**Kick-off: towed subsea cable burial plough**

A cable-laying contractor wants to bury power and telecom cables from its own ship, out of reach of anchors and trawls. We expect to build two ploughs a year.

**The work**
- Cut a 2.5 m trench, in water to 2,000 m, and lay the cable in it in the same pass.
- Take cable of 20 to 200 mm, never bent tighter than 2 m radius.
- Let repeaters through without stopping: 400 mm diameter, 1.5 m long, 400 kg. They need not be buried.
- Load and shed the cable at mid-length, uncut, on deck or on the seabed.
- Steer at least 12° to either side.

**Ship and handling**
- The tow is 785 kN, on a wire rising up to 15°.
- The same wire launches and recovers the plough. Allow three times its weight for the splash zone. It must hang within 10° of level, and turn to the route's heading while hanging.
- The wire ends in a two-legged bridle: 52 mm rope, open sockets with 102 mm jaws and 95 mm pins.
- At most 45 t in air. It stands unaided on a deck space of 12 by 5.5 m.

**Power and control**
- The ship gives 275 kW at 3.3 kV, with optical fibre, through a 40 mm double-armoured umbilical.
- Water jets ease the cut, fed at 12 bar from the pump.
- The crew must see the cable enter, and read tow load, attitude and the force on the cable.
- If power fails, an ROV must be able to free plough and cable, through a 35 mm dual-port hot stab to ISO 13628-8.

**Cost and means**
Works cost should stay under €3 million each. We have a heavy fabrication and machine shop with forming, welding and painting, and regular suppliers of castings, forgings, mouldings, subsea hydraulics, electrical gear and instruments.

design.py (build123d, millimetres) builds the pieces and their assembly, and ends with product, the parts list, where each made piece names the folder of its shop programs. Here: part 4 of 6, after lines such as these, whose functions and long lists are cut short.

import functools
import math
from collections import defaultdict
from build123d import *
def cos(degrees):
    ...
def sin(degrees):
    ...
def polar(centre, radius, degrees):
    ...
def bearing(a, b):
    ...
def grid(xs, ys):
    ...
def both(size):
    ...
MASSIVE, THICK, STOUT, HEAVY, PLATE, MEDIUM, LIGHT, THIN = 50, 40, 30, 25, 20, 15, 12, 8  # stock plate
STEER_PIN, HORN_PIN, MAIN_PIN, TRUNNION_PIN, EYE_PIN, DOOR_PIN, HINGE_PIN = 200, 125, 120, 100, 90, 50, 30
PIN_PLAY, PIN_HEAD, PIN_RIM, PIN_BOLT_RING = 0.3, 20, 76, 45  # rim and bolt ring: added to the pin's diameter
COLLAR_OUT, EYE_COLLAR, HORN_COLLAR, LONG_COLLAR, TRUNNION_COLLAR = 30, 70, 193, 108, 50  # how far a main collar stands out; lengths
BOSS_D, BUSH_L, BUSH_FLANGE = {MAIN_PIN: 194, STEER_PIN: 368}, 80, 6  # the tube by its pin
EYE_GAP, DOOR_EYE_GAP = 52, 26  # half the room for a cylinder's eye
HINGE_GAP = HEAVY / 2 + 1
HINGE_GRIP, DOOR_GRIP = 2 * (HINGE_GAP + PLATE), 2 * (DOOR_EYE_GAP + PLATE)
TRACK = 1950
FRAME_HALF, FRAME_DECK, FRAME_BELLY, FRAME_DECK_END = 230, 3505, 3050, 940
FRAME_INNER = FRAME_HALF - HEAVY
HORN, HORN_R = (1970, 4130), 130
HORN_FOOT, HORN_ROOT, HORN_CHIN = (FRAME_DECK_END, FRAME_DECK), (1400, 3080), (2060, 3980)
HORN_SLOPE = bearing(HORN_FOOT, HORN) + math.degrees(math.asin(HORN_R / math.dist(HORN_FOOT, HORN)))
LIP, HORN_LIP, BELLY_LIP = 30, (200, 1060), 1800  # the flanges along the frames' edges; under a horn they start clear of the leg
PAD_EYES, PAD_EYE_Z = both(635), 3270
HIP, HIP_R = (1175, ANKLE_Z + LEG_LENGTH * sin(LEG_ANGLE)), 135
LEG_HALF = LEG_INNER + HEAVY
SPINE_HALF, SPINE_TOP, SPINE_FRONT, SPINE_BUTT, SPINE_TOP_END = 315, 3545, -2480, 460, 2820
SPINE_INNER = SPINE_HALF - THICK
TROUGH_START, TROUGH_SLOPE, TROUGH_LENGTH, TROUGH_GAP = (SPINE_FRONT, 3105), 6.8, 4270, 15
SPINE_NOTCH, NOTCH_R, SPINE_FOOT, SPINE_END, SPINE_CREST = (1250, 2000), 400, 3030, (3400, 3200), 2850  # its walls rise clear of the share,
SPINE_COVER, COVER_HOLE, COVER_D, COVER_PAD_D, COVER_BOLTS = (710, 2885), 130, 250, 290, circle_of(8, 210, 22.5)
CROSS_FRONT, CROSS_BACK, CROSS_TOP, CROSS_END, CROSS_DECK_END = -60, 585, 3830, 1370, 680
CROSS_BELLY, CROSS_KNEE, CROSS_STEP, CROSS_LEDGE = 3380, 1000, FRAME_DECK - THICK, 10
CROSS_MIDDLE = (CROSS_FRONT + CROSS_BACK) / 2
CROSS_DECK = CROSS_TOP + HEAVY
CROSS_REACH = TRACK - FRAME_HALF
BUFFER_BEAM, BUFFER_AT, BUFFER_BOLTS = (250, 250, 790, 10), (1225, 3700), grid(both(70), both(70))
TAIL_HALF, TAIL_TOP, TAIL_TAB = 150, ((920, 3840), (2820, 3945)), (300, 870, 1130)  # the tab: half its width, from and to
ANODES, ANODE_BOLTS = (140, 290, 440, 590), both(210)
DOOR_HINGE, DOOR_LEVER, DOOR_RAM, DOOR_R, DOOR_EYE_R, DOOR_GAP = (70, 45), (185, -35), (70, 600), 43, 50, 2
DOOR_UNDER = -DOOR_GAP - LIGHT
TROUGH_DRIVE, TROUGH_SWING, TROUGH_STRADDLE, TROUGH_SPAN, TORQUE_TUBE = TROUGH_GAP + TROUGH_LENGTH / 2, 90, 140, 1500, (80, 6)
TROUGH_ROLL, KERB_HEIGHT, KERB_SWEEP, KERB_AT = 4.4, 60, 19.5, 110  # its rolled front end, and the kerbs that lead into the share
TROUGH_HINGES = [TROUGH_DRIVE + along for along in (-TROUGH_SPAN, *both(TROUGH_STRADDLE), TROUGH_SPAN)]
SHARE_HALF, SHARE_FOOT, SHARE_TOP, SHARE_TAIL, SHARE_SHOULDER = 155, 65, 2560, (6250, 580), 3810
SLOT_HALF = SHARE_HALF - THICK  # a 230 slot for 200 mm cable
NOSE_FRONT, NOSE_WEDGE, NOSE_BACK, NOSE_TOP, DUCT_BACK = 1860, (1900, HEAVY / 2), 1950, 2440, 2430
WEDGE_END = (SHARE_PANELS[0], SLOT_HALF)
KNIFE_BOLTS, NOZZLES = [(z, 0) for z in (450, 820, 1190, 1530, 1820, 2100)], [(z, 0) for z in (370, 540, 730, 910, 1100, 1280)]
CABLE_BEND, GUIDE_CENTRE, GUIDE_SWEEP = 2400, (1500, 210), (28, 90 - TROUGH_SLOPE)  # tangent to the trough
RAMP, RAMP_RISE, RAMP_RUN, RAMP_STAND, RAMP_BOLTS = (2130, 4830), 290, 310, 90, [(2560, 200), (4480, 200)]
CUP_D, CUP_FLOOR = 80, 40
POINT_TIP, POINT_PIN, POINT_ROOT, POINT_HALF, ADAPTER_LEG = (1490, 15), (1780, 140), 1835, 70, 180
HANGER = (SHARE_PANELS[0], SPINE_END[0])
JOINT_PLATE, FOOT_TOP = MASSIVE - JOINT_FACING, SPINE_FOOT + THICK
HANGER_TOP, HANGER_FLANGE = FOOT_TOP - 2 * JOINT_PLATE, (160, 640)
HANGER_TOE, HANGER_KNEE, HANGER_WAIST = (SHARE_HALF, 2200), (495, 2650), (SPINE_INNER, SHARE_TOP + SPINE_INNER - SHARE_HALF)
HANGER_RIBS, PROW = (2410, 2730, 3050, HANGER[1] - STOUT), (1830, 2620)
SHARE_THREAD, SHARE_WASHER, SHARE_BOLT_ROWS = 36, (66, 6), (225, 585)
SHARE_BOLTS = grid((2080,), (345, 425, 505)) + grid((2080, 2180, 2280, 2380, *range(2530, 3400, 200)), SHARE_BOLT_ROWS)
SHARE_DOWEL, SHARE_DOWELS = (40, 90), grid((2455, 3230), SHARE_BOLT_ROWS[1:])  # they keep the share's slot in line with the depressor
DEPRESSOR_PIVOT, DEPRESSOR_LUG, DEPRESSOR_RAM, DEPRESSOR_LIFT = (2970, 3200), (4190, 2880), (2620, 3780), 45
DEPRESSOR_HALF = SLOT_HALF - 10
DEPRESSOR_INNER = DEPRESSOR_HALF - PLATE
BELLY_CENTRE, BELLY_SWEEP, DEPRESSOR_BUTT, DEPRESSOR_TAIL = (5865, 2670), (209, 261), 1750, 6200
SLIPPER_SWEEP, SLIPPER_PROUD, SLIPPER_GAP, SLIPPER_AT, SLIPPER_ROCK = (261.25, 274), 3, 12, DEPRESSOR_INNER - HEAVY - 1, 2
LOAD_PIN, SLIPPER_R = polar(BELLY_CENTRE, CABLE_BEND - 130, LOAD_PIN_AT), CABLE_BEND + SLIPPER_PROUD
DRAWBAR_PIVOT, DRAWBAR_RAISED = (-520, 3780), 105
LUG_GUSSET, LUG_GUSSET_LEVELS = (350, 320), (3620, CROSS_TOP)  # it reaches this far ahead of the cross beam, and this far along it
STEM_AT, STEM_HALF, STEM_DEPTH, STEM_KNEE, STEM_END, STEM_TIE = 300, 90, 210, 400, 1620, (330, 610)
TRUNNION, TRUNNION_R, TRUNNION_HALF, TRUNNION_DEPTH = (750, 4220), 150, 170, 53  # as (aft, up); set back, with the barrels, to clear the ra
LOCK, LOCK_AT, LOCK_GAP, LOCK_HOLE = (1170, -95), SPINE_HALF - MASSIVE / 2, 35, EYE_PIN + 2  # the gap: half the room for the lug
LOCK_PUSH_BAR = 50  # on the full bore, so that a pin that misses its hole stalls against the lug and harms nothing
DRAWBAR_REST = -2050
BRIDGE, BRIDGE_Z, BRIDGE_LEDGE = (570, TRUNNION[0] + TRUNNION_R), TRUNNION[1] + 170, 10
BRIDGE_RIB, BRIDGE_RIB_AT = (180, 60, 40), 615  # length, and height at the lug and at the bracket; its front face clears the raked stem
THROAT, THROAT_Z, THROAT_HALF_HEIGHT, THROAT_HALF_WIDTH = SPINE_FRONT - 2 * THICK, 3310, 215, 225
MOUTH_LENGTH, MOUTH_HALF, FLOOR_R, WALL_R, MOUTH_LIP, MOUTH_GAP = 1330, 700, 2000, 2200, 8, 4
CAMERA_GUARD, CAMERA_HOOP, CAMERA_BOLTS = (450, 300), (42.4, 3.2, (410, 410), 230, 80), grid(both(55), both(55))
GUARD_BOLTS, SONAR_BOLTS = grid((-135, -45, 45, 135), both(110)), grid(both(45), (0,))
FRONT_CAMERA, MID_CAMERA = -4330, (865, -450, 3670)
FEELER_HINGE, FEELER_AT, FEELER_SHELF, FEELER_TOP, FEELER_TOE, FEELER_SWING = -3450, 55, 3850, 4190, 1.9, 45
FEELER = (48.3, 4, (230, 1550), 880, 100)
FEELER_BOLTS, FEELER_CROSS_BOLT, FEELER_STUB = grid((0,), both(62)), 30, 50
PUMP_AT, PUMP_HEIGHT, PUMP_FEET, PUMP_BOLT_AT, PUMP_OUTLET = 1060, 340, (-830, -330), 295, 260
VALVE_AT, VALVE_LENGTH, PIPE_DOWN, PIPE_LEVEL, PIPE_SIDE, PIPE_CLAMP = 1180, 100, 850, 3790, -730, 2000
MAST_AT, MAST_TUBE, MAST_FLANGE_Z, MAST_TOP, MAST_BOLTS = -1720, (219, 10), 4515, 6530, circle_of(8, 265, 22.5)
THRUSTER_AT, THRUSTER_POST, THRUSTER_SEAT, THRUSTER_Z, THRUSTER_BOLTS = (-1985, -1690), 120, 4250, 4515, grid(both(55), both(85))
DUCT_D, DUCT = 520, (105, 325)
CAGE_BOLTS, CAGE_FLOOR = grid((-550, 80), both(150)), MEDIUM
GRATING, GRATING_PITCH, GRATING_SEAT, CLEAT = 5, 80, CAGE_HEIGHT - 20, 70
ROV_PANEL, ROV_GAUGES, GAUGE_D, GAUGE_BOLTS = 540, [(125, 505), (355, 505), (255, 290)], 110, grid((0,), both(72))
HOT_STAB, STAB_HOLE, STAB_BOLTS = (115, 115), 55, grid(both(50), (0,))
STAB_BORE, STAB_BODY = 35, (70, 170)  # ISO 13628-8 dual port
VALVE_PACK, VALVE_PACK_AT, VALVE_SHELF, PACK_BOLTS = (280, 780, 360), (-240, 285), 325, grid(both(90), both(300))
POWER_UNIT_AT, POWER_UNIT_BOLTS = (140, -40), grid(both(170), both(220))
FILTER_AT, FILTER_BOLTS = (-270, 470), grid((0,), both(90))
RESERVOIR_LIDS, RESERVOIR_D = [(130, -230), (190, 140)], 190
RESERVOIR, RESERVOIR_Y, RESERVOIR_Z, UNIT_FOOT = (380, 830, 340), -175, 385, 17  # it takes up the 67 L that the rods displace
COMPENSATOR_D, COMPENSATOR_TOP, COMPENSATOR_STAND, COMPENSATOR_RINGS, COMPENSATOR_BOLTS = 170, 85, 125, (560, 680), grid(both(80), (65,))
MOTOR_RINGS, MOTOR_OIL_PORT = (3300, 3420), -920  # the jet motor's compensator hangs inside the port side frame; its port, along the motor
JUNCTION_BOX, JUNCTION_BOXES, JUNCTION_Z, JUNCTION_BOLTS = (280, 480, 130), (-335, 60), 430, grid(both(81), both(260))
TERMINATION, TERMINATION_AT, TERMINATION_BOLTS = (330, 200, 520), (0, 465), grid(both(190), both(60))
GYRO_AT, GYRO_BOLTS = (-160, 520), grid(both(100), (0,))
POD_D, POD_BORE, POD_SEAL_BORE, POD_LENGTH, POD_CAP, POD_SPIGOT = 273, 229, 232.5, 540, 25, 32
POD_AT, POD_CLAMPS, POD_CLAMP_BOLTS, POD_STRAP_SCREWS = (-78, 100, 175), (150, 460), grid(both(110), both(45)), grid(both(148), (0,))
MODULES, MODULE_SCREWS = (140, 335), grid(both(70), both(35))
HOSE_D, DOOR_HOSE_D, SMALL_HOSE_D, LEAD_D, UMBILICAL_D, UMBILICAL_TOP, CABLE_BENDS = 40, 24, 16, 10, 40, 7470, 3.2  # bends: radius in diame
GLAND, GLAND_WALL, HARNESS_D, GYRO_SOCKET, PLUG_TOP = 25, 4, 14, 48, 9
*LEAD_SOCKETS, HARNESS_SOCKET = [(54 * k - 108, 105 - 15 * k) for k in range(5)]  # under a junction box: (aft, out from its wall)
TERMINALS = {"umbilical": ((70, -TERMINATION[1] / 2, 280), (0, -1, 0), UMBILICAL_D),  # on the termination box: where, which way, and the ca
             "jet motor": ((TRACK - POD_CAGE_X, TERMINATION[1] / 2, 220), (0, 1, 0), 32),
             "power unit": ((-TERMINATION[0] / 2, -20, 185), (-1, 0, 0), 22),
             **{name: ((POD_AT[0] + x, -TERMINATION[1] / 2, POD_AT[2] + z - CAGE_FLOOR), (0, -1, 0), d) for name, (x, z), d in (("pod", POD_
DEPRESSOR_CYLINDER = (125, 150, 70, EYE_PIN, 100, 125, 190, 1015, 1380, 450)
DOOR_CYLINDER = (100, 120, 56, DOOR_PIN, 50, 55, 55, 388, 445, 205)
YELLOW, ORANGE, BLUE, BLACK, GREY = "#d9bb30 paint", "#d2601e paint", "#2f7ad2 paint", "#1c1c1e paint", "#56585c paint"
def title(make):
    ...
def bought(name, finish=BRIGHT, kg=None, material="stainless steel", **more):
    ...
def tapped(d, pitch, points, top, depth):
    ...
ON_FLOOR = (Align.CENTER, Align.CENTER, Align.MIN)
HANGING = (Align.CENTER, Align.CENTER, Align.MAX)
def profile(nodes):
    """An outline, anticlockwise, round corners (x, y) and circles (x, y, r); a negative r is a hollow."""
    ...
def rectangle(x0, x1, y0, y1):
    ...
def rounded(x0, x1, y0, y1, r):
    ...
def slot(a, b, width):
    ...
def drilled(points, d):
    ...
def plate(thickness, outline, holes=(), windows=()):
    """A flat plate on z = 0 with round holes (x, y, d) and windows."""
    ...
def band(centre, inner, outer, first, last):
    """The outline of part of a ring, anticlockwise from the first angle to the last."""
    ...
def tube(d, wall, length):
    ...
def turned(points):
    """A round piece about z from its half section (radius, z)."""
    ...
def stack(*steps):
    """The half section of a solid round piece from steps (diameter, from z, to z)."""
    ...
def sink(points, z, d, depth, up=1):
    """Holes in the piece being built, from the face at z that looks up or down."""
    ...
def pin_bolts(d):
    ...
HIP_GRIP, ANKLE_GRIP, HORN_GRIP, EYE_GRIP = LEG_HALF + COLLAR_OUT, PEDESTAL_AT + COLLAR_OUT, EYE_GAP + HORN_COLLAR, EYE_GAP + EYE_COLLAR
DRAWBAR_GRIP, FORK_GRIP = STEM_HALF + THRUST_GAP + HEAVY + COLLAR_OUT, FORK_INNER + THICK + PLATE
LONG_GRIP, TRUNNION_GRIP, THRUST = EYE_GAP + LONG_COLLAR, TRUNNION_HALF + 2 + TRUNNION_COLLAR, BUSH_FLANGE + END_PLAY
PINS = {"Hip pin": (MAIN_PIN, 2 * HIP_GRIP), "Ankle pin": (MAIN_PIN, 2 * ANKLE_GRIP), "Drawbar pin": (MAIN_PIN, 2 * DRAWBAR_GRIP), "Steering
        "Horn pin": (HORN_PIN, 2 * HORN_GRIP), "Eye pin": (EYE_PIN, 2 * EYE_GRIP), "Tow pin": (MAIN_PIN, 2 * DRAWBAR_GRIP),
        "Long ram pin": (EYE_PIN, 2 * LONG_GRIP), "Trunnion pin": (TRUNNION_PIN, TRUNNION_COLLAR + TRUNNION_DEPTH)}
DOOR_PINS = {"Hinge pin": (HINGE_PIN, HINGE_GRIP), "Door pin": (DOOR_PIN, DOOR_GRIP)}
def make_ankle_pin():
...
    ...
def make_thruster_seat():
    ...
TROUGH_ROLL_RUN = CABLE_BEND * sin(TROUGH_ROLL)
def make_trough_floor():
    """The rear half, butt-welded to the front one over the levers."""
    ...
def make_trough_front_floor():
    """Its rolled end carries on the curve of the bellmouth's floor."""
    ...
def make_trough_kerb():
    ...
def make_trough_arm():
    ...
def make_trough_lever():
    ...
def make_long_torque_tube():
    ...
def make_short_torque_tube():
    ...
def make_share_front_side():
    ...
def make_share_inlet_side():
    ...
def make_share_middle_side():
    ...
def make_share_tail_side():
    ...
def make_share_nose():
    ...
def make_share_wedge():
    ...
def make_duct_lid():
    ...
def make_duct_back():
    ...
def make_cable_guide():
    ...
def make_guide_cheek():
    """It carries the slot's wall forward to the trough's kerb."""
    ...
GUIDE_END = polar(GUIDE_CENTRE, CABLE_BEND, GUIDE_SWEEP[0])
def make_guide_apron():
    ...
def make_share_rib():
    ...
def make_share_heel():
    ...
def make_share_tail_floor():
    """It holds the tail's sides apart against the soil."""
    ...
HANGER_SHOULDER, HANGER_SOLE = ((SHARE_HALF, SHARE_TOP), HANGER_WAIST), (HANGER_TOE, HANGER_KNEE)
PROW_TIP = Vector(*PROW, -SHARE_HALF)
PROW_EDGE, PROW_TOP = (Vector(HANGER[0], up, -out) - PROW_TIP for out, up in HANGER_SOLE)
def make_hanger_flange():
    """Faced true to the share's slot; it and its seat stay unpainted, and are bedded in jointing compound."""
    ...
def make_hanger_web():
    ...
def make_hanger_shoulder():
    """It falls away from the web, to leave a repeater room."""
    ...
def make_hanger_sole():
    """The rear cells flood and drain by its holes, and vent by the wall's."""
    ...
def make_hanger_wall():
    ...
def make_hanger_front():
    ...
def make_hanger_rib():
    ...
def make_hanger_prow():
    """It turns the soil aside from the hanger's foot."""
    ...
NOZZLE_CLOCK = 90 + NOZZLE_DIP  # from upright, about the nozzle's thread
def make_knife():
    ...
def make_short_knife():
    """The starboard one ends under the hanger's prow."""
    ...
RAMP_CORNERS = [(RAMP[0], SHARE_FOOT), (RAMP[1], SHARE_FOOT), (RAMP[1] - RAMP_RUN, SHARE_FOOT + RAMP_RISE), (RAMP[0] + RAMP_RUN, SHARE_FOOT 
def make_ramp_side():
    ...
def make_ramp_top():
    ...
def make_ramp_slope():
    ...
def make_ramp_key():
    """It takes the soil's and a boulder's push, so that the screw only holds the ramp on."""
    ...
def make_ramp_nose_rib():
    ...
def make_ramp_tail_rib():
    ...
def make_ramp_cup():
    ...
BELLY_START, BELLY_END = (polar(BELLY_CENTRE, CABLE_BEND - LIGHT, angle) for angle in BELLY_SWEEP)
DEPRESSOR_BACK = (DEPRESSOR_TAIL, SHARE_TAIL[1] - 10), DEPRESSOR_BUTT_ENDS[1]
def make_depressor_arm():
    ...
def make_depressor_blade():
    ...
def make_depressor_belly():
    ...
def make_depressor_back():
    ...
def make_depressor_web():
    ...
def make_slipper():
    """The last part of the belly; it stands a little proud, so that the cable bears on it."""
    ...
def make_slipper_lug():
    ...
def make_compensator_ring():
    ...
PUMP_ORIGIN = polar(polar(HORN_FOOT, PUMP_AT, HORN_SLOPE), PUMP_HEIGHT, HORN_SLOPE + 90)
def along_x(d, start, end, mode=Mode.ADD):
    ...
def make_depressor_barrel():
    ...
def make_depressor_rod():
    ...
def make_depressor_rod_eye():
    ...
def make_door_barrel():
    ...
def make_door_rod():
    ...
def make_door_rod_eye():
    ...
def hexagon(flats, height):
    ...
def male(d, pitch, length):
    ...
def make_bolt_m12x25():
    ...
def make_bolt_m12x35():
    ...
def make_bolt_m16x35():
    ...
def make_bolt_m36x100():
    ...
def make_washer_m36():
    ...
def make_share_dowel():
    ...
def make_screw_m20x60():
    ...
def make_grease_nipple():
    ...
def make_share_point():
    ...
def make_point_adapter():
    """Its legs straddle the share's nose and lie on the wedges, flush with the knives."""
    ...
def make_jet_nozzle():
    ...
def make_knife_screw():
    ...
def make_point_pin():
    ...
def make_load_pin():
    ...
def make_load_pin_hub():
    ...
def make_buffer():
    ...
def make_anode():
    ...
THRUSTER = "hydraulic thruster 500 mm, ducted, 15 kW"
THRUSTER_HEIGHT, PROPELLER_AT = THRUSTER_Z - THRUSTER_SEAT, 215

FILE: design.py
@bought(THRUSTER, "#0a14c8 plastic", 8, "PA6")
def make_thruster_duct():
    r = DUCT_D / 2
    with BuildPart() as part, Locations(Plane.YZ):
        add(turned([(r - 22, DUCT[0]), (r, DUCT[0]), (r - 8, DUCT[1]), (r - 20, DUCT[1]), (r - 28, PROPELLER_AT)]))
    return part.part


@bought(THRUSTER, "aluminium", 4, "aluminium")
def make_propeller():
    with BuildPart() as part:
        along_x(30, PROPELLER_AT - 119, PROPELLER_AT)
        along_x(90, PROPELLER_AT - 49, PROPELLER_AT + 50)
        for k in range(3):
            with Locations(Pos(PROPELLER_AT, 0, 0) * Rot(120 * k, 0, 0) * Rot(0, 65, 0)):
                add(plate(6, [(-20, 30), (20, 30), (85, 195), (0, 222), (-85, 195)]))
    return part.part


CAMERA = "subsea pan-and-tilt servo actuator, two worm gear motors, with zoom camera and LED lamp, 24 V 60 W"
PAN_TOP, TILT_Z = 120, 240


@bought(CAMERA, GREY, 4, "aluminium")
def make_pan_base():
    with BuildPart() as part:
        add(plate(THIN, rounded(-70, 70, -70, 70, 12), drilled(CAMERA_BOLTS, 9)))
        Cylinder(52, PAN_TOP, align=ON_FLOOR)
        sink([(0, 0)], PAN_TOP, 40.2, 50)
    return part.part


@bought(CAMERA, "#2c2d30 paint", 3, "aluminium")
def make_pan_head():
    with BuildPart() as part:
        add(turned(stack((40, PAN_TOP - 49.8, PAN_TOP + 0.2), (100, PAN_TOP + 0.2, TILT_Z))))
        with Locations(Plane.YZ.shift_origin((0, 0, TILT_Z))):
            Cylinder(50, 102)
            Hole(15.1)
    return part.part


@bought(CAMERA, kg=4)
def make_camera_and_lamp():
    with BuildPart() as part:
        along_x(30, -70, 70)
        along_x(60, -62, -51.2)
        along_x(60, 51.2, 62)
        for x, d, length in ((-96, 80, 220), (92, 72, 160)):
            with Locations(Plane((x, 0, 0), z_dir=(0, -1, 0))):
                add(turned(stack((d - 8, -length / 2, length / 4), (d, length / 4, length / 2))))
    return part.part


@bought("scanning obstacle sonar, 24 V", "#14209a plastic", 3, "aluminium")
def make_sonar():
    with BuildPart() as part:
        add(plate(6, slot(*SONAR_BOLTS, 30), drilled(SONAR_BOLTS, 9)))
        add(turned([(0, 0), (30, 0), (30, 90), (60, 110), (60, 190), (40, 215), (0, 220)]))
    return part.part


FEELER_SENSOR, FEELER_SENSOR_TOP = "spring-return subsea rotary sensor, 40 mm shaft, 24 V", FEELER_TOP - FEELER[2][0] - FEELER_SHELF - 2


@bought(FEELER_SENSOR, kg=4)
def make_feeler_sensor():
    with BuildPart() as part:
        add(plate(THIN, slot(*FEELER_BOLTS, 36), drilled(FEELER_BOLTS, 9)))
        Cylinder(45, FEELER_SENSOR_TOP, align=ON_FLOOR)
        sink([(0, 0)], FEELER_SENSOR_TOP, 40.2, 70)
        sink([(0, 0)], FEELER_SENSOR_TOP - 60, 60, 10)
    return part.part


@bought(FEELER_SENSOR, kg=1.4)
def make_feeler_shaft():
    with BuildPart() as part:
        add(turned(stack((59, FEELER_SENSOR_TOP - 69.8, FEELER_SENSOR_TOP - 60.2), (40, FEELER_SENSOR_TOP - 60.2, FEELER_SENSOR_TOP + FEELER_STUB))))
        with Locations(Plane((0, 0, FEELER_SENSOR_TOP + 2 + FEELER_CROSS_BOLT), z_dir=(1, 0, 0))):
            Hole(4.1)
    return part.part


# ---------------------------------------------------------------- bought: what the cages hold
def case(size, edge):
    """A box with rounded upright edges, standing on z = 0."""
    return plate(size[2], rounded(*both(size[0] / 2), *both(size[1] / 2), edge))


@bought("subsea hydraulic power unit 25 kW 3.3 kV, 50 L/min at 250 bar, under its 80 L compensated reservoir", GREY, 390, "steel")
def make_power_unit():
    with BuildPart() as part:
        add(plate(UNIT_FOOT, rounded(-195, 195, -260, 260, 15), drilled(POWER_UNIT_BOLTS, 13.5)))
        Box(200, 400, RESERVOIR_Z, align=ON_FLOOR)
        with Locations(Plane((0, 0, 200), z_dir=(0, -1, 0))):
            add(turned(stack((320, -350, -310), (290, -310, 300), (320, 300, 340), (200, 340, 420), (160, 420, 620))))
        gland((0, 350, 200), (0, 1, 0), TERMINALS["power unit"][2])
        with Locations((0, RESERVOIR_Y - POWER_UNIT_AT[1], RESERVOIR_Z - CAGE_FLOOR)):
            add(case(RESERVOIR, 30))
        with Locations(*((x - POWER_UNIT_AT[0], y - POWER_UNIT_AT[1], GRATING_SEAT - CAGE_FLOOR) for x, y in RESERVOIR_LIDS)):
            add(turned([(0, -20), (RESERVOIR_D / 2, -20), (RESERVOIR_D / 2, 20), (85, 50), (50, 70), (14, 70), (14, 115), (0, 115)]))
    return part.part


@bought(f"oil-filled subsea valve pack, 11 stations, 24 V, with pressure relief, and a {LOCK_PUSH_BAR} bar reducing valve with return check in the locks' push line",
        "#47484c paint", 140, threads=tapped(12, 1.75, PACK_BOLTS, 20, 20))
def make_valve_pack():
    width, length, height = VALVE_PACK
    with BuildPart() as part:
        add(case(VALVE_PACK, 6))
        with Locations((-width / 2, 0, height / 2)):
            Box(20, length - 60, height - 60, mode=Mode.SUBTRACT)
        sink(PACK_BOLTS, 0, 12, 20, up=-1)
    return part.part


@bought("pressure filter with manifold, 10 micron, 60 L/min, 250 bar", BLUE, 22, "steel")
def make_oil_filter():
    with BuildPart() as part:
        add(plate(LIGHT, rounded(-45, 45, -112, 112, 10), drilled(FILTER_BOLTS, 13.5)))
        Cylinder(50, 100, align=ON_FLOOR)
        with Locations((0, 0, 70)):
            Box(130, 130, 200, align=ON_FLOOR)
    return part.part


@bought("spring-loaded oil compensator 5 L with level rod", "#3a3b3f paint", 14, "acetal (POM)")
def make_compensator():
    r = COMPENSATOR_D / 2
    with BuildPart() as part:
        add(turned([(0, -520), (14, -520), (14, -370), (r, -370), (r, 0), (r + 8, 0), (r + 8, 35), (50, 50), (14, 50), (14, COMPENSATOR_TOP), (0, COMPENSATOR_TOP)]))
        with Locations((0, 0, -290)), PolarLocations(r, 4, 45):
            Box(30, 22, 110, mode=Mode.SUBTRACT)  # the sea's way in to the spring
        add(plate(THIN, slot(*COMPENSATOR_BOLTS, 30), drilled(COMPENSATOR_BOLTS, 9)))
        sink(COMPENSATOR_BOLTS, 60, 22, 60 - THIN)
    return part.part


@bought("dual-port hot stab receptacle 35 mm, ISO 13628-8, 250 bar, with self-sealing pressure and return ports", kg=4.5, threads=tapped(8, 1.25, STAB_BOLTS, 0, LIGHT))
def make_hot_stab_receptacle():
    """It lies behind the panel, with its mouth in the panel's hole."""
    (d, length), bore, mouth = STAB_BODY, STAB_BORE / 2, STAB_HOLE / 2 - 0.5
    with BuildPart() as part:
        with Locations((0, 0, -LIGHT)):
            add(plate(LIGHT, slot(*STAB_BOLTS, 30), drilled(STAB_BOLTS, 8)))
        Cylinder(d / 2, length, align=HANGING)
        Cylinder(mouth, THIN, align=ON_FLOOR)
        add(turned([(0, -length), (bore, -length), (bore, -10), (mouth - 3, THIN), (0, THIN)]), mode=Mode.SUBTRACT)
    return part.part


@bought("ROV-worked four-way valve, three detents, 250 bar, with paddle handle in a bucket, ISO 13628-8", kg=4)
def make_rov_valve():
    with BuildPart() as part:
        add(turned([(0, -100), (GAUGE_D / 2, -100), (GAUGE_D / 2, 0), (88, 0), (88, THIN), (50, THIN), (50, -60), (0, -60)]))
        with Locations((0, 0, -60)):
            Box(16, 84, 60, align=ON_FLOOR)
        sink(GAUGE_BOLTS, THIN, 9, THIN)
    return part.part


def gland(place, way, cable):
    """A sleeve on the piece being built, where a cable leaves it."""
    with Locations(Plane(place, z_dir=way)):
        add(tube(cable + 1 + 2 * GLAND_WALL, GLAND_WALL, GLAND))


@bought("oil-filled stainless junction box with 6 keyed wet-mate sockets", "#505156 paint", 35)
def make_junction_box():
    with BuildPart() as part:
        add(case(JUNCTION_BOX, 12))
        add(plate(THIN, rounded(-125, 125, -280, 280, 10), drilled(JUNCTION_BOLTS, 9)))
        for sockets, cable in ((LEAD_SOCKETS, LEAD_D), ([HARNESS_SOCKET], HARNESS_D)):
            for x, z in sockets:
                gland((x, -JUNCTION_BOX[1] / 2, z), (0, -1, 0), cable)
        gland((JUNCTION_BOX[0] / 2, GYRO_AT[1] - JUNCTION_Z, GYRO_SOCKET), (1, 0, 0), LEAD_D)
    return part.part


@bought("oil-filled umbilical termination box for three separate 3.3 kV circuits and fibre, with fused 3.3 kV to 230 V 2 kVA transformer and earth bar", "#b9bbbe paint", 120)
def make_termination_box():
    with BuildPart() as part:
        add(case(TERMINATION, 15))
        add(plate(UNIT_FOOT, rounded(-212, 212, -85, 85, 10), drilled(TERMINATION_BOLTS, 13.5)))
        for place, way, cable in TERMINALS.values():
            gland(place, way, cable)
    return part.part


@bought("subsea gyrocompass with inclinometers and depth sensor, 24 V", kg=9, material="titanium")
def make_gyrocompass():
    with BuildPart() as part:
        add(plate(THIN, slot(*GYRO_BOLTS, 36), drilled(GYRO_BOLTS, 9)))
        add(turned(stack((160, 0, 20), (145, 20, 200))))
    return part.part


SADDLE_TOP, STRAP_TOP = POD_AT[2] - CAGE_FLOOR - 1, POD_AT[2] - CAGE_FLOOR + 21


def around_pod(outline):
    with BuildPart() as part:
        with BuildSketch(Plane.XZ):
            add(profile(outline))
            with Locations((0, POD_AT[2] - CAGE_FLOOR)):
                Circle(POD_D / 2, mode=Mode.SUBTRACT)
        extrude(amount=25, both=True)
    return part.part


@bought("insulated saddle for a 273 mm pressure housing", "black plastic", 4, threads=tapped(8, 1.25, POD_STRAP_SCREWS, SADDLE_TOP, 25))
def make_pod_saddle():
    with BuildPart() as part:
        add(plate(LIGHT, rounded(-160, 160, -62, 62, 10), drilled(POD_CLAMP_BOLTS, 13.5)))
        add(around_pod(rectangle(-160, 160, LIGHT, SADDLE_TOP)))
        sink(POD_STRAP_SCREWS, SADDLE_TOP, 8, 25)
    return part.part


@bought("insulated strap for a 273 mm pressure housing", "black plastic", 1.5)
def make_pod_strap():
    with BuildPart() as part:
        add(around_pod(rectangle(-160, 160, SADDLE_TOP + 2, STRAP_TOP)))
        add(around_pod(band((0, SADDLE_TOP + 1), 100, POD_D / 2 + 5, 5, 175)))
        sink(POD_STRAP_SCREWS, STRAP_TOP, 9, STRAP_TOP)
    return part.part


@bought("subsea bulkhead connector, keyed, up to 16 contacts or one fibre, M16 stem with face seal", "black rubber", 0.15, threads=male(16, 2, 18))
def make_bulkhead_connector():
    with BuildPart() as part:
        add(turned(stack((16, -18, 0), (22, 0, 50))))
        add(hexagon(27, 12))
    return part.part


def module(height):
    with BuildPart() as part:
        add(case((170, 100, height), 4))
        sink(MODULE_SCREWS, 0, 4, 9, up=-1)
    return part.part


@bought("conduction-cooled power supply 230 V to 24 V, 600 W, fused and current-limited", "aluminium", 1.1, "aluminium", threads=tapped(4, 0.7, MODULE_SCREWS, 9, 9))
def make_power_supply():
    return module(40)


@bought("embedded computer with fibre multiplexer, RS-485 and analogue inputs, 24 V 20 W", "black anodised aluminium", 0.8, "aluminium", threads=tapped(4, 0.7, MODULE_SCREWS, 9, 9))
def make_computer():
    return module(45)


# ---------------------------------------------------------------- placing: where each copy goes, what holds it, and when it goes in
PLACES, BODIES, JOINS, JOINTS, LOOPS, DRIVES, STOPS = defaultdict(list), defaultdict(list), [], [], [], [], []
SIDES = {-1: "starboard", 1: "port"}
WORLD, PROFILE, FORE, OVER = Location(), Location(Plane.YZ), Rot(0, 180, 0), Rot(180, 0, 0)  # in PROFILE, x is aft, y up and z to port
AFT, AHEAD, UP, DOWN, LEFT, RIGHT = (1, 0, 0), (-1, 0, 0), (0, 1, 0), (0, -1, 0), (0, 0, 1), (0, 0, -1)  # in PROFILE
TOP = (0, 0, 1)  # in WORLD


def at(origin, x, z):
    return Location(Plane(origin, x_dir=x, z_dir=z))


def side(across, point=(0, 0), angle=0):
    return Pos(*point, across) * Rot(0, 0, angle)


def lay(point, angle=0, right=False, across=0):
    """A plate seen edge-on: it runs from the point at this angle, its thickness to the left."""
    s = -1 if right else 1
    return at((*point, across), (cos(angle), sin(angle), 0), (-s * sin(angle), s * cos(angle), 0))


def between(a, b, right=False, across=0):
    return lay(a, bearing(a, b), right, across)


def curved(centre, radius, start, across=0):
    return lay(polar(centre, radius, start), start + 90, across=across)


def deck(up):
    """A plate drawn as (across, along)."""
    return at((0, up, 0), LEFT, UP)


def wall(along):
    """A plate drawn as (across, up)."""
    return at((along, 0, 0), LEFT, AHEAD)


def section(along):
    """A plate drawn as (to starboard, up)."""
    return at((along, 0, 0), RIGHT, AFT)


def end(offset):
    """On a pin's axis, facing away from the middle."""
    return Pos(0, 0, offset) * (OVER if offset < 0 else WORLD)


def reach(origin, angle, point):
    return polar(polar(origin, point[0], angle), point[1], angle + 90)


def ahead(point):
    return (-point[0], point[1])


def spot(place, point=(0, 0, 0)):
    return [round(v, 3) for v in (place * Pos(*point)).position]


def heading(place, way=(0, 0, 1)):
    return [round(v, 6) for v in (place * Pos(*way)).position - place.position]


def flat(copies):
    return [copies] if isinstance(copies, str) else [name for item in copies for name in flat(item)]

class Unit:
    """A weldment or sub-assembly: its frame, the body that it moves with, and its steps in order."""

    def __init__(self, name, body, frame, steps=None):
        self.name, self.body, self.frame, self.steps = name, body, frame, [] if steps is None else steps

    def seen(self, frame, body=None):
        return Unit(self.name, body or self.body, frame, self.steps)

    def copy(self, make, place, body=None):
        PLACES[make].append(self.frame * place)
        BODIES[body or self.body].append(name := f"{title(make)}-{len(PLACES[make])}")
        return name

    def step(self, names, place, way, travel, *then):
        """way: a direction in this frame, or 1 or -1 for along the piece's own z; then: further moves outward."""
        way = heading(self.frame, way) if isinstance(way, tuple) else heading(self.frame * place, (0, 0, way))
        moves = {"path": [[travel * v for v in way], *(heading(self.frame, move) for move in then)]} if then else {"from": way, "travel": travel}
        self.steps.append({"put": names, **(moves if self.steps else {})})

    def put(self, make, place, way=1, travel=800, *then, **joins):
        name = self.copy(make, place)
        self.step([name], place, way, travel, *then)
        for kind, others in joins.items():
            JOINS.extend([name, other, kind] for other in flat(others))
        return name

    def pair(self, make, place, way=1, travel=800, **joins):
        """A plate and its mirror image across the middle. Of a partner that is a pair, each takes its own."""
        flip = lambda v: (v[0], v[1], -v[2])
        plane, thickness = Plane(place), make().bounding_box().max.Z
        twin = at(flip(tuple(plane.origin + plane.z_dir * thickness)), flip(tuple(plane.x_dir)), flip(tuple(-plane.z_dir)))
        ways = (way, flip(way) if isinstance(way, tuple) else -way)
        return tuple(self.put(make, where, ways[k], travel, **{kind: [o[k] if isinstance(o, tuple) else o for o in others] for kind, others in joins.items()}) for k, where in enumerate((place, twin)))

    def screws(self, make, place, points, *then, singly=False):
        names = [self.copy(make, place * Pos(*point)) for point in points]
        for some in [[name] for name in names] if singly else [names]:
            self.step(some, place, 1, round(make().bounding_box().size.Z) + 5, *then)

    def bolted(self, make, place, screw, points, grip, way=1, travel=300):
        name = self.put(make, place, way, travel)
        self.screws(screw, place * Pos(0, 0, grip), points)
        return name

    def sold(self, parts, way_in):
        """The parts (make, place, body) of one bought unit, which go in together."""
        names = [self.copy(*part) for part in parts]
        self.step(names, parts[0][1], *way_in)
        return names

    def add(self, unit, *moves):
        """A unit built aside comes in by these moves, given from its place outward."""
        moves = [heading(self.frame, move) for move in moves]
        travel = math.hypot(*moves[0])
        way = {"path": moves} if len(moves) > 1 else {"from": [round(v / travel, 6) for v in moves[0]], "travel": round(travel)}
        self.steps += [{"group": unit.name, "steps": unit.steps}, {"put": ["@" + unit.name], **way}]

    def collars(self, make, axis, grip, plates):
        """A pin's two seats, welded to the plates on its minus and plus side."""
        return [self.put(make, axis * end(s * grip), 1, 220, weld=to) for s, to in zip(both(1), plates)]

    def nipple(self, axis, angle, pin):
        self.put(make_grease_nipple, axis * Rot(0, 0, angle) * at((BOSS_D[pin] / 2, 0, 0), (0, 1, 0), (1, 0, 0)), 1, 15)

    def bushes(self, axis, half, boss_copy, grease):
        for s in both(1):
            self.put(make_flanged_bush, axis * end(s * half), 1, BUSH_L + 10, press=boss_copy)
        self.nipple(axis, grease, MAIN_PIN)

    def bare_pin(self, make, axis, grip, *then):
        self.put(make, axis * end(grip), 1, PINS[title(make)][1] + 2, *then)

    def bolt_pin(self, make, axis, grip, *then):
        self.screws(make_bolt_m12x35, axis * end(grip) * Pos(0, 0, PIN_HEAD), pin_bolts(PINS[title(make)][0]), *then)

    def pin(self, *where):
        self.bare_pin(*where)
        self.bolt_pin(*where)

    def hinge_pin(self, make, axis, aside=(0, 0, 200)):
        """Pin, keeper and bolt all come in from one side."""
        grip = DOOR_PINS[title(make)][1]
        keeper = axis * end(-grip / 2)
        self.put(make, axis * end(grip / 2), 1, grip + 20, aside)
        self.put(make_keeper_washer, keeper, 1, 20, aside)
        self.screws(make_bolt_m12x25, keeper * Pos(0, 0, 5), [(0, 0)], aside)

    def hinge(self, name, on, moves, axis, span=None, **more):
        place = self.frame * axis
        JOINTS.append({"name": name, "type": "hinge", "on": on, "moves": moves, "at": spot(place), "axis": heading(place), **({"range": list(span)} if span else {}), **more})

    def cylinder(self, name, makers, size, plane, base, tip, on, works, way_in, flip=False):
        """A cylinder between two points of a plane: its barrel swings on one body and its rod is pinned to another."""
        place, length = plane * side(0, base, bearing(base, tip)) * (OVER if flip else WORLD), math.dist(base, tip)
        far, barrel_body, rod_body = place * Pos(length, 0, 0), name + " barrel", name + " rod"
        names = self.sold([(make, far, rod_body) if "rod" in title(make) else (make, place, barrel_body) for make in makers], way_in)
        self.hinge(name + " swing", on, barrel_body, place)
        closed, stroke = size[8:]
        JOINTS.append({"name": name + " stroke", "type": "slide", "on": barrel_body, "moves": rod_body, "at": spot(self.frame * far), "axis": heading(self.frame * place, (1, 0, 0)),
                       "range": [round(closed - length, 1), round(closed + stroke - length, 1)]})
        LOOPS.append({"between": [rod_body, works], "at": spot(self.frame * far), "axis": heading(self.frame * place)})
        RAMS[name] = (self.frame * place, size)
        return names[:2]


RAMS = {}


def drive(joint, by, rated, speed, brake=True, peak=None):
    """rated, in N m or on a slide in N: a cylinder's force at 250 bar on its shortest lever. The brake is its over-centre valves, or a camera's worm gears."""
    DRIVES.append({"joint": joint, "by": by, "rated": rated, "peak": peak or rated, "speed": speed, "brake": brake})


def copies(make):
    return [place * make() for place in PLACES[make]]


# ---------------------------------------------------------------- the chassis
MOTOR_COMPENSATOR = Pos(CROSS_REACH - COMPENSATOR_STAND, polar(PUMP_ORIGIN, MOTOR_OIL_PORT, HORN_SLOPE)[0], 0) * Rot(0, 0, -90)


def side_frame(s):
    u = Unit(f"{SIDES[s]} side frame", "chassis", PROFILE * side(s * TRACK))
    halves = (WORLD, FORE)

    def wall_at(across, inside):
        rear = u.put(make_frame_side, side(across), LEFT, weld=inside[0])
        return rear, u.put(make_frame_side, side(across + HEAVY) * FORE, LEFT, weld=[rear, inside[1]])

    first = wall_at(-FRAME_HALF, ([], []))
    top = u.put(make_frame_deck, lay((0, FRAME_DECK - STOUT)), LEFT, weld=first)
    belly = u.put(make_frame_belly, lay((0, HORN_ROOT[1] - HEAVY)), LEFT, weld=first)
    bulkheads = [u.put(make_frame_bulkhead, wall(y), LEFT, weld=[to, top, belly]) for y, to in zip((CROSS_BACK, CROSS_FRONT + THICK), first)]
    inside, horns = [], []
    for half, plate_copy, bulkhead, horn_plate in zip(halves, first, bulkheads, (make_rear_horn_top, make_front_horn_top)):
        diaphragm = u.put(make_frame_diaphragm, half * wall(FRAME_DECK_END - 60), LEFT, weld=[plate_copy, top, belly])
        horns.append(u.put(horn_plate, half * lay(HORN_FOOT, HORN_SLOPE, True), LEFT, weld=plate_copy))
        inside.append([top, belly, bulkhead, diaphragm, horns[-1], u.put(make_horn_underside, half * between(HORN_ROOT, HORN_CHIN), LEFT, weld=plate_copy)])
    walls = first, wall_at(FRAME_INNER, inside)
    bosses = []
    for k, half in enumerate(halves):
        plates = [w[k] for w in walls][::1 - 2 * k]
        bosses.append(u.put(make_hip_boss, half * side(0, HIP, -90), LEFT, weld=plates))
        u.collars(make_horn_collar, half * side(0, HORN), HORN_GRIP, plates)
        for t, to in zip(both(1), plates):
            across, outward = t * (FRAME_HALF + LIP / 2), tuple(heading(half, (0, 0, t)))
            u.put(make_horn_top_lip, half * lay(HORN_FOOT, HORN_SLOPE, True, across), outward, weld=to)
            u.put(make_horn_under_lip, half * between(HORN_ROOT, HORN_CHIN, across=across), outward, weld=to)
    u.put(make_belly_lip, lay((-BELLY_LIP / 2, FRAME_BELLY), across=s * (FRAME_HALF + LIP / 2)), (0, 0, s), weld=walls[s > 0])
    u.put(make_deck_lip, lay((0, FRAME_DECK - PLATE), across=s * (FRAME_HALF + LIP / 2)), (0, 0, s), weld=walls[s > 0])
    for y in PAD_EYES:
        u.put(make_pad_eye, at((y + s * HEAVY / 2, PAD_EYE_Z, s * FRAME_HALF), (0, 0, s), (-s, 0, 0)), (0, 0, s), weld=walls[s > 0][y < 0])
    if s > 0:
        for x in PUMP_FEET:
            u.put(make_pump_saddle, lay(polar(HORN_FOOT, PUMP_AT + x, HORN_SLOPE), HORN_SLOPE), weld=[w[0] for w in walls])
        for z in MOTOR_RINGS:
            u.seen(WORLD).put(make_compensator_ring, MOTOR_COMPENSATOR * Pos(0, 0, z), (-1, 0, 0), weld=first[0])
        post = u.put(make_mast_pedestal, at((MAST_AT, horn_height(MAST_AT), 0), AHEAD, UP), weld=horns[1])
        u.put(make_mast_flange, at((MAST_AT, MAST_FLANGE_Z - PLATE, 0), LEFT, UP), weld=post)
    else:
        x, y = THRUSTER_AT
        post = u.put(make_thruster_post, at((y, horn_height(y), x + TRACK), AHEAD, UP), weld=horns[1])
        u.put(make_thruster_seat, at((y, THRUSTER_SEAT - MEDIUM, x + TRACK), LEFT, UP), weld=post)
    return u, walls[s < 0], bosses


TROUGH_FRAME = side(0, TROUGH_START, -TROUGH_SLOPE)


def trough_station(along):
    return TROUGH_FRAME * wall(along) * Pos(SPINE_HALF, 0, 0)


def mouth_station(y):
    return wall(y) * Pos(MOUTH_HALF, THROAT_Z, 0)


def door_lugs(u, make, place, gap, onto):
    for offset in (gap, -gap - PLATE):
        u.put(make, place * Pos(0, 0, offset), LEFT, 200, weld=onto)


def chassis(u):
    sides = [[], []]

    def spine_wall(k, across, front, rear):
        sides[k].append(u.put(make_spine_front_side, side(across), LEFT, weld=front))
        sides[k].append(u.put(make_spine_rear_side, side(across), LEFT, weld=[sides[k][0], rear]))

    spine_wall(1, -SPINE_HALF, [], [])
    front_top = u.put(make_spine_front_top, lay((0, SPINE_TOP - HEAVY)), LEFT, weld=sides[1][0])
    rear_top = u.put(make_spine_rear_top, lay((0, SPINE_TOP - STOUT)), LEFT, weld=[sides[1][1], front_top])
    ceiling = u.put(make_spine_ceiling, between(*CEILING), LEFT, weld=sides[1])
    first = u.put(make_spine_front_diaphragm, wall(CROSS_FRONT + THICK), LEFT, weld=[sides[1][0], front_top, ceiling])
    root = u.put(make_spine_root_diaphragm, wall(CROSS_BACK), LEFT, weld=[sides[1][1], rear_top, ceiling])
    stations = (HANGER[0] + HEAVY, SPINE_TOP_END)
    last = [u.put(make_foot_diaphragm, wall(y), LEFT, weld=[sides[1][1], rear_top]) for y in stations]
    spine_wall(0, SPINE_INNER, [front_top, ceiling, first], [rear_top, ceiling, root, last])
    front, rear = zip(*sides)
    foot = u.put(make_spine_foot, lay((0, FOOT_TOP - JOINT_PLATE)), DOWN, weld=[rear[1], ceiling, last])
    u.put(make_spine_bridge, lay((0, SPINE_FOOT)), DOWN, weld=[rear[0], ceiling, last, foot])
    u.put(make_spine_wing, lay((0, SPINE_FOOT)), DOWN, weld=[rear[1], foot])
    u.collars(make_ankle_collar, side(0, DEPRESSOR_PIVOT), ANKLE_GRIP, rear[::-1])
    ribs = [u.put(make, section(y - HEAVY), RIGHT, weld=[rear[1], foot]) for make, y in zip((make_spine_rib, make_spine_rib, make_spine_end_rib), (*stations, HANGER[1]))]
    u.put(make_spine_outrigger, wall(0) * between(*((-out, up) for out, up in OUTRIGGER)), weld=[rear[1], foot, ribs])
    u.pair(make_cover_pad, side(SPINE_HALF, SPINE_COVER), LEFT, weld=[rear])
    u.put(make_throat_flange, wall(SPINE_FRONT), weld=[front, front_top])
    u.pair(make_drawbar_rest, lay((DRAWBAR_REST, SPINE_TOP), across=SPINE_INNER - 45), weld=[front_top])
    u.pair(make_lock_lug, side(LOCK_AT - MASSIVE / 2), UP, weld=[front, front_top])

    webs = [u.pair(make_cross_web, wall(y), UP, weld=[to]) for y, to in ((CROSS_FRONT + THICK, front), (CROSS_BACK, rear))]
    JOINS.extend([*pair, "weld"] for pair in webs)
    middle = wall(CROSS_MIDDLE)
    bellies = u.pair(make_cross_belly, middle * lay((SPINE_HALF, CROSS_BELLY + CROSS_LEDGE)), DOWN, weld=[*webs, front, rear])
    haunches = u.pair(make_cross_haunch, middle * between(*HAUNCH), DOWN, weld=[*webs, bellies])
    ends = u.pair(make_cross_end, middle * lay((CROSS_END, BULKHEAD_FOOT), 90), UP, weld=[*webs, haunches])
    roots = u.pair(make_cross_root, middle * lay((SPINE_HALF + THICK, CROSS_BELLY + CROSS_LEDGE + STOUT), 90), UP, weld=[*webs, bellies, front, rear])
    seats = u.pair(make_cage_seat, lay((0, FRAME_DECK), right=True), LEFT, weld=[*webs, ends])
    for along in TROUGH_HINGES:
        door_lugs(u, make_door_lug, trough_station(along) * Pos(0, DOOR_HINGE[1], 0), HINGE_GAP, (front if SPINE_FRONT + along < SPINE_BUTT else rear)[0])
    door_lugs(u, make_door_ram_lug, trough_station(TROUGH_DRIVE) * Pos(0, DOOR_RAM[1], 0), DOOR_EYE_GAP, front[0])
    u.pair(make_spine_knee, side(SPINE_INNER), AFT, weld=[rear, webs[1]])
    top = u.put(make_cross_deck, lay((0, CROSS_TOP)), weld=[webs, ends, roots])
    inner_brackets, inner_lugs, over_web = [], [], CROSS_BACK - THICK / 2
    for s, k in ((1, 0), (-1, 1)):
        x, z = BUFFER_AT
        beam = u.put(make_buffer_beam, at((CROSS_FRONT, z, s * x), RIGHT, AHEAD), weld=webs[0][k])
        u.put(make_buffer_seat, at((CROSS_FRONT - BUFFER_BEAM[2], z, s * x), LEFT, AHEAD), weld=beam)
        lugs = [u.put(make_drawbar_lug, side(s * STEM_AT) * facing(t, DRAWBAR_LUG_AT, THICK), AHEAD, weld=[webs[0][k], top, [front_top] * (s != t)]) for t in both(1)]
        u.collars(make_main_collar, side(s * STEM_AT, DRAWBAR_PIVOT), DRAWBAR_GRIP, lugs)
        inner_lugs.append(lugs[s < 0])
        for level, onto in zip(LUG_GUSSET_LEVELS, (webs[0][k], top)):
            corner = (CROSS_FRONT, level + HEAVY * (s > 0), s * (STEM_AT + DRAWBAR_LUG_AT + THICK))
            u.put(make_lug_gusset, at(corner, (0, 0, s), (0, -s, 0)), (0, 0, s), 300, weld=[lugs[s > 0], onto])
        brackets = []
        for t in both(1):
            across = s * STEM_AT + t * TRUNNION_BRACKET_AT
            brackets.append(bracket := u.put(make_trunnion_bracket, side(across - THICK / 2), UP, weld=top))
            u.put(make_ram_collar, side(s * STEM_AT, TRUNNION) * end(t * TRUNNION_GRIP), 1, TRUNNION_COLLAR + 5, weld=bracket)
            if s == t:
                u.put(make_trunnion_gusset, at((over_web + t * MEDIUM / 2, CROSS_DECK, across + t * THICK / 2), (0, 0, t), (-t, 0, 0)), (0, 0, t), 300, weld=[top, bracket])
            else:
                inner_brackets.append(bracket)
        bridge = u.put(make_trunnion_bridge, lay((0, BRIDGE_Z), across=s * STEM_AT), UP, weld=brackets)
        lug = u.put(make_lift_lock_lug, side(s * LOCK_AT - MASSIVE / 2), UP, weld=bridge)
        for t in both(1):
            corner = (BRIDGE_RIB_AT + MASSIVE * (t > 0), BRIDGE_Z + MASSIVE, s * LOCK_AT + t * MASSIVE / 2)
            u.put(make_bridge_rib, at(corner, (0, 0, t), (-t, 0, 0)), UP, 300, weld=[bridge, lug])
        if s > 0:
            u.seen(WORLD).put(make_camera_shelf, Pos(*MID_CAMERA) * Pos(0, 0, -MEDIUM), (0, -1, 0), 200, (0, 0, -300), weld=[beam, webs[0][k]])
    u.put(make_lug_tie, lay((0, CROSS_TOP)), weld=[top, inner_lugs])
    u.put(make_trunnion_tie, wall(over_web + MEDIUM / 2), AFT, weld=[top, inner_brackets])
    tail = u.pair(make_tail_side, side(TAIL_HALF - HEAVY), AFT, weld=[rear_top])
    u.collars(make_long_ram_collar, side(0, DEPRESSOR_RAM), LONG_GRIP, tail[::-1])
    u.put(make_tail_top, between(*TAIL_TOP), 1, 50, (800, 0, 0), weld=tail)
    bracket = u.put(make_pipe_bracket, wall(PIPE_CLAMP + HEAVY / 2), RIGHT, weld=[tail[1], rear_top])

    frames = {s: side_frame(s) for s in SIDES}
    for s, (frame, inner, _) in frames.items():
        u.add(frame, (0, 0, s * 600))
        JOINS.extend([[webs[0][s < 0], inner[1], "weld"], [webs[1][s < 0], inner[0], "weld"], [seats[s < 0], inner[0], "weld"], [haunches[s < 0], inner[0], "weld"]])
    for s, (_, _, bosses) in frames.items():
        for half, boss_copy in zip((WORLD, FORE), bosses):
            u.bushes(side(s * TRACK) * half * side(0, HIP), FRAME_HALF, boss_copy, -90)
        u.bolted(make_buffer, at((CROSS_FRONT - BUFFER_BEAM[2] - PLATE, BUFFER_AT[1], s * BUFFER_AT[0]), LEFT, AHEAD), make_bolt_m12x25, BUFFER_BOLTS, THIN)
        u.bolted(make_spine_cover, side(0, SPINE_COVER) * end(s * (SPINE_HALF + HEAVY)), make_bolt_m16x35, COVER_BOLTS, LIGHT)
        for along in ANODES:
            u.bolted(make_anode, at((CROSS_MIDDLE, CROSS_BELLY + CROSS_LEDGE, s * (SPINE_HALF + along)), LEFT, DOWN), make_bolt_m12x25, grid((0,), ANODE_BOLTS), THIN, travel=100)
    return bracket


# ---------------------------------------------------------------- share, depressor and doors
def facing(s, across, thickness):
    """A side plate whose inner face lies this far out, on side s."""
    return side(across if s > 0 else -across - thickness)


def share(main):
    u = Unit("share", "chassis", PROFILE)

    def panels(s, front, inside):
        made_so_far = []
        for make, to in zip((front, make_share_middle_side, make_share_tail_side), inside):
            made_so_far.append(u.put(make, facing(s, SLOT_HALF, THICK), LEFT, weld=[made_so_far[-1:], to]))
        return made_so_far

    first = panels(-1, make_share_inlet_side, ([], [], []))
    guide = u.put(make_cable_guide, curved(GUIDE_CENTRE, CABLE_BEND, GUIDE_SWEEP[0]), LEFT, weld=first[:2])
    apron = u.put(make_guide_apron, lay(GUIDE_END, GUIDE_SWEEP[0] - 90, True), LEFT, weld=[first[1], guide])
    back = u.put(make_duct_back, lay((DUCT_BACK, SHARE_FOOT), 90, True), LEFT, weld=[first[0], guide])
    rib = u.put(make_share_rib, lay((3000, SHARE_FOOT), 90, True), LEFT, weld=first[0])
    second = panels(1, make_share_front_side, ([guide, back, rib], [guide, apron], []))
    fronts = (second[0], first[0])
    heel = u.put(make_share_heel, deck(SHARE_FOOT - HEAVY), DOWN, weld=[first[:2], second[:2], back])
    u.put(make_share_tail_floor, deck(SHARE_FOOT - HEAVY), DOWN, weld=[first[1:], second[1:], heel])
    nose = u.put(make_share_nose, side(-HEAVY / 2), AHEAD, weld=heel)
    angle, middle = bearing(NOSE_WEDGE, WEDGE_END), [(a + b) / 2 for a, b in zip(NOSE_WEDGE, WEDGE_END)]
    cheeks = {s: at((middle[0], 0, s * middle[1]), UP, (-sin(angle), 0, s * cos(angle))) for s in SIDES}
    wedges = [u.put(make_share_wedge, cheeks[s], weld=[nose, heel, fronts[s < 0]]) for s in SIDES]
    u.put(make_duct_lid, deck(NOSE_TOP), AHEAD, weld=[wedges, fronts, guide])
    lead_in = u.pair(make_guide_cheek, side(SLOT_HALF), AHEAD, weld=[fronts, guide])
    adapter = u.put(make_point_adapter, WORLD, AHEAD, 400, weld=[nose, heel, wedges])
    hanger(u, first[0], lead_in[1])
    for s, sides in zip(SIDES, (first, second)):
        for point, onto in zip(RAMP_BOLTS, sides):
            u.put(make_ramp_key, side(0, point) * end(s * SHARE_HALF), 1, 100, weld=onto)
    for s, blade in zip(SIDES, (make_short_knife, make_knife)):
        for point in NOZZLES:
            u.put(make_jet_nozzle, cheeks[s] * side(PLATE, point, s * NOZZLE_CLOCK), 1, 45)
        u.bolted(blade, cheeks[s] * Pos(0, 0, PLATE), make_knife_screw, KNIFE_BOLTS, PLATE)
        ramp = Unit(f"{SIDES[s]} ramp", "chassis", PROFILE)
        outer = ramp.put(make_ramp_side, facing(s, SHARE_HALF + RAMP_STAND, PLATE))
        front, rear, rear_top, front_top = RAMP_CORNERS
        top, *slopes = (ramp.put(make, between(a, b, across=s * (SHARE_HALF + (RAMP_STAND + PLATE) / 2)), weld=outer)
                        for make, a, b in ((make_ramp_top, front_top, rear_top), (make_ramp_slope, front, front_top), (make_ramp_slope, rear_top, rear)))
        for point, make, thickness, slope in zip(RAMP_BOLTS, (make_ramp_nose_rib, make_ramp_tail_rib), (THICK, HEAVY), slopes):
            ramp.put(make_ramp_cup, side(0, point) * end(s * SHARE_HALF), weld=outer)
            ramp.put(make, facing(s, SHARE_HALF, thickness), (0, 0, -s), 200, weld=[top, slope])
        u.add(ramp, (0, 0, s * 300))
        for point in RAMP_BOLTS:
            u.put(make_screw_m20x60, side(0, point) * end(s * (SHARE_HALF + CUP_FLOOR)), 1, 140)
    point = u.put(make_share_point, WORLD, AHEAD, 400)
    u.put(make_point_pin, side(-60, POINT_PIN), 1, 150, press=[adapter, point])
    main.add(u, (0, -800, 0))
    for point in SHARE_DOWELS:
        main.put(make_share_dowel, lay((0, FOOT_TOP)) * Pos(*point), 1, SHARE_DOWEL[1] + 10, press="Spine foot-1")
    underside = lay((0, HANGER_TOP), right=True)
    for s in SIDES:  # the bolts outside the hanger's wall come in from starboard, the others from port
        holes = [(aft, -out) for aft, out in SHARE_BOLTS if (out > HANGER_KNEE[0]) == (s < 0)]
        main.screws(make_washer_m36, underside, holes, (0, 0, s * 1000))
        main.screws(make_bolt_m36x100, underside * Pos(0, 0, SHARE_WASHER[1]), holes, (0, 0, s * 1000))


def hanger(u, share_side, cheek):
    """A ribbed box, welded to the share's starboard side; its front cell leads the jet water down."""
    middle = section(sum(HANGER) / 2)
    ribs = [u.put(make_hanger_front, section(HANGER[0]), RIGHT, weld=share_side), *(u.put(make_hanger_rib, section(y), RIGHT, weld=share_side) for y in HANGER_RIBS)]
    shoulder = u.put(make_hanger_shoulder, middle * between(*HANGER_SHOULDER, True), -1, 100, weld=[share_side, ribs])
    sole = u.put(make_hanger_sole, middle * between(*HANGER_SOLE, True), weld=[share_side, ribs])
    web = u.put(make_hanger_web, facing(-1, SPINE_INNER, THICK), UP, weld=[shoulder, ribs])
    outer = u.put(make_hanger_wall, facing(-1, HANGER_KNEE[0], HEAVY), RIGHT, weld=[sole, ribs])
    u.put(make_hanger_flange, lay((0, HANGER_TOP)), weld=[web, outer, ribs])
    u.put(make_hanger_prow, at(PROW_TIP, PROW_TOP, PROW_TOP.cross(PROW_EDGE)), weld=[sole, ribs[0], cheek])

def depressor(main):
    u = Unit("depressor", "depressor", PROFILE)
    arms = [u.put(make_depressor_arm, facing(-1, DEPRESSOR_INNER, PLATE))]
    blades = [u.put(make_depressor_blade, facing(-1, DEPRESSOR_INNER, PLATE), weld=arms[0])]
    back = u.put(make_depressor_back, between(*DEPRESSOR_BACK), LEFT, weld=blades)
    web = u.put(make_depressor_web, lay((BELLY_START[0] + 15, DEPRESSOR_BUTT - 60)), LEFT, weld=blades)
    blades.append(u.put(make_depressor_blade, facing(1, DEPRESSOR_INNER, PLATE), weld=[back, web]))
    arms.append(u.put(make_depressor_arm, facing(1, DEPRESSOR_INNER, PLATE), weld=blades[1]))
    u.put(make_depressor_belly, curved(BELLY_CENTRE, CABLE_BEND, BELLY_SWEEP[0]), DOWN, weld=blades)
    pivot = side(0, DEPRESSOR_PIVOT)
    boss_copy = u.put(make_ankle_boss, pivot * Rot(0, 0, 120), weld=arms)
    u.collars(make_eye_collar, side(0, DEPRESSOR_LUG), EYE_GRIP, arms)
    u.bushes(pivot, LEG_HALF, boss_copy, 120)
    shoe = Unit("slipper", "slipper", PROFILE)
    sole = shoe.put(make_slipper, curved(BELLY_CENTRE, SLIPPER_R, SLIPPER_SWEEP[0]))
    lugs = shoe.pair(make_slipper_lug, side(SLIPPER_AT), UP, weld=[sole])
    hub = shoe.put(make_load_pin_hub, side(SLIPPER_AT, LOAD_PIN) * OVER, UP, weld=lugs[0])
    u.add(shoe, (0, -250, 0))
    u.seen(PROFILE, "slipper").put(make_load_pin, side(DEPRESSOR_HALF, LOAD_PIN), 1, 230, clamp=hub)
    main.add(u, (3500, 0, 0))
    main.pin(make_ankle_pin, pivot, ANKLE_GRIP)
    main.hinge("depressor", "chassis", "depressor", pivot, (0, DEPRESSOR_LIFT))
    main.hinge("slipper", "depressor", "slipper", side(0, LOAD_PIN), both(SLIPPER_ROCK), holds_by="load")
    makers, way_in = (make_depressor_barrel, make_depressor_rod, make_depressor_rod_eye), ((*polar((0, 0), 1, bearing(DEPRESSOR_RAM, DEPRESSOR_LUG) + 90), 0), 40, (1500, 0, 0))
    by = main.cylinder("depressor cylinder", makers, DEPRESSOR_CYLINDER, WORLD, DEPRESSOR_RAM, DEPRESSOR_LUG, "chassis", "depressor", way_in)
    main.pin(make_long_ram_pin, side(0, DEPRESSOR_RAM), LONG_GRIP)
    main.seen(PROFILE, "depressor").pin(make_eye_pin, side(0, DEPRESSOR_LUG), -EYE_GRIP)
    drive("depressor", by, 100_000, 6)


def hang_door(main, door, station, hinges, ram_at, ram, lever, swing, rated):
    """The cylinder goes in first, from port, or from below if it stands inside the wall; then the door comes up to it."""
    name, plane = door.name, station(ram_at)
    way_in, aside = ((LEFT, 200), (0, 0, 200)) if ram[0] > 0 else ((DOWN, 900), (0, 900, 0))
    main.hinge(name, "chassis", name, station(hinges[0]) * Pos(*DOOR_HINGE), (0, swing))
    by = main.cylinder(name + " cylinder", (make_door_barrel, make_door_rod, make_door_rod_eye), DOOR_CYLINDER, plane, ram, lever, "chassis", name, way_in)
    main.hinge_pin(make_door_pin, plane * Pos(*ram) * OVER, aside)
    main.add(door, tuple(heading(plane, (0, -600, 0))))
    for along in hinges:
        main.hinge_pin(make_hinge_pin, station(along) * Pos(*DOOR_HINGE) * (OVER if along > ram_at else WORLD))
    main.seen(PROFILE, name).hinge_pin(make_door_pin, plane * Pos(*lever) * OVER, aside)
    drive(name, by, rated, 10)


def trough(main):
    u = Unit("trough", "trough", PROFILE)
    floors = [u.put(make_trough_front_floor, TROUGH_FRAME * lay((TROUGH_GAP + TROUGH_ROLL_RUN, -DOOR_GAP), 180))]
    floors.append(u.put(make_trough_floor, TROUGH_FRAME * lay((TROUGH_DRIVE, DOOR_UNDER)), weld=floors[0]))
    below, size = tuple(heading(TROUGH_FRAME, DOWN)), TORQUE_TUBE[0]
    for s, floor in zip(both(1), floors):
        lever = u.put(make_trough_lever, trough_station(TROUGH_DRIVE + s * (DOOR_EYE_GAP + PLATE / 2)) * Pos(0, 0, -PLATE / 2), LEFT, weld=floor)
        near, far = (u.put(make_trough_arm, trough_station(TROUGH_DRIVE + s * along) * Pos(0, 0, -HEAVY / 2), LEFT, weld=floor) for along in (TROUGH_STRADDLE, TROUGH_SPAN))
        for make, start, ends in ((make_short_torque_tube, DOOR_GRIP / 2, (lever, near)), (make_long_torque_tube, TROUGH_STRADDLE + HEAVY / 2, (near, far))):
            u.put(make, TROUGH_FRAME * at((TROUGH_DRIVE + s * start, DOOR_UNDER - size / 2, SPINE_HALF - 15 - size / 2), (0, 0, s), (s, 0, 0)), below, weld=[floor, ends])
        u.put(make_trough_kerb, TROUGH_FRAME * at((TROUGH_GAP + TROUGH_LENGTH, KERB_HEIGHT / 2 - DOOR_GAP, s * KERB_AT), AHEAD, (0, 0, s)), UP, weld=floors[1])
    hang_door(main, u, trough_station, TROUGH_HINGES, TROUGH_DRIVE, DOOR_RAM, DOOR_LEVER, TROUGH_SWING, 19_000)
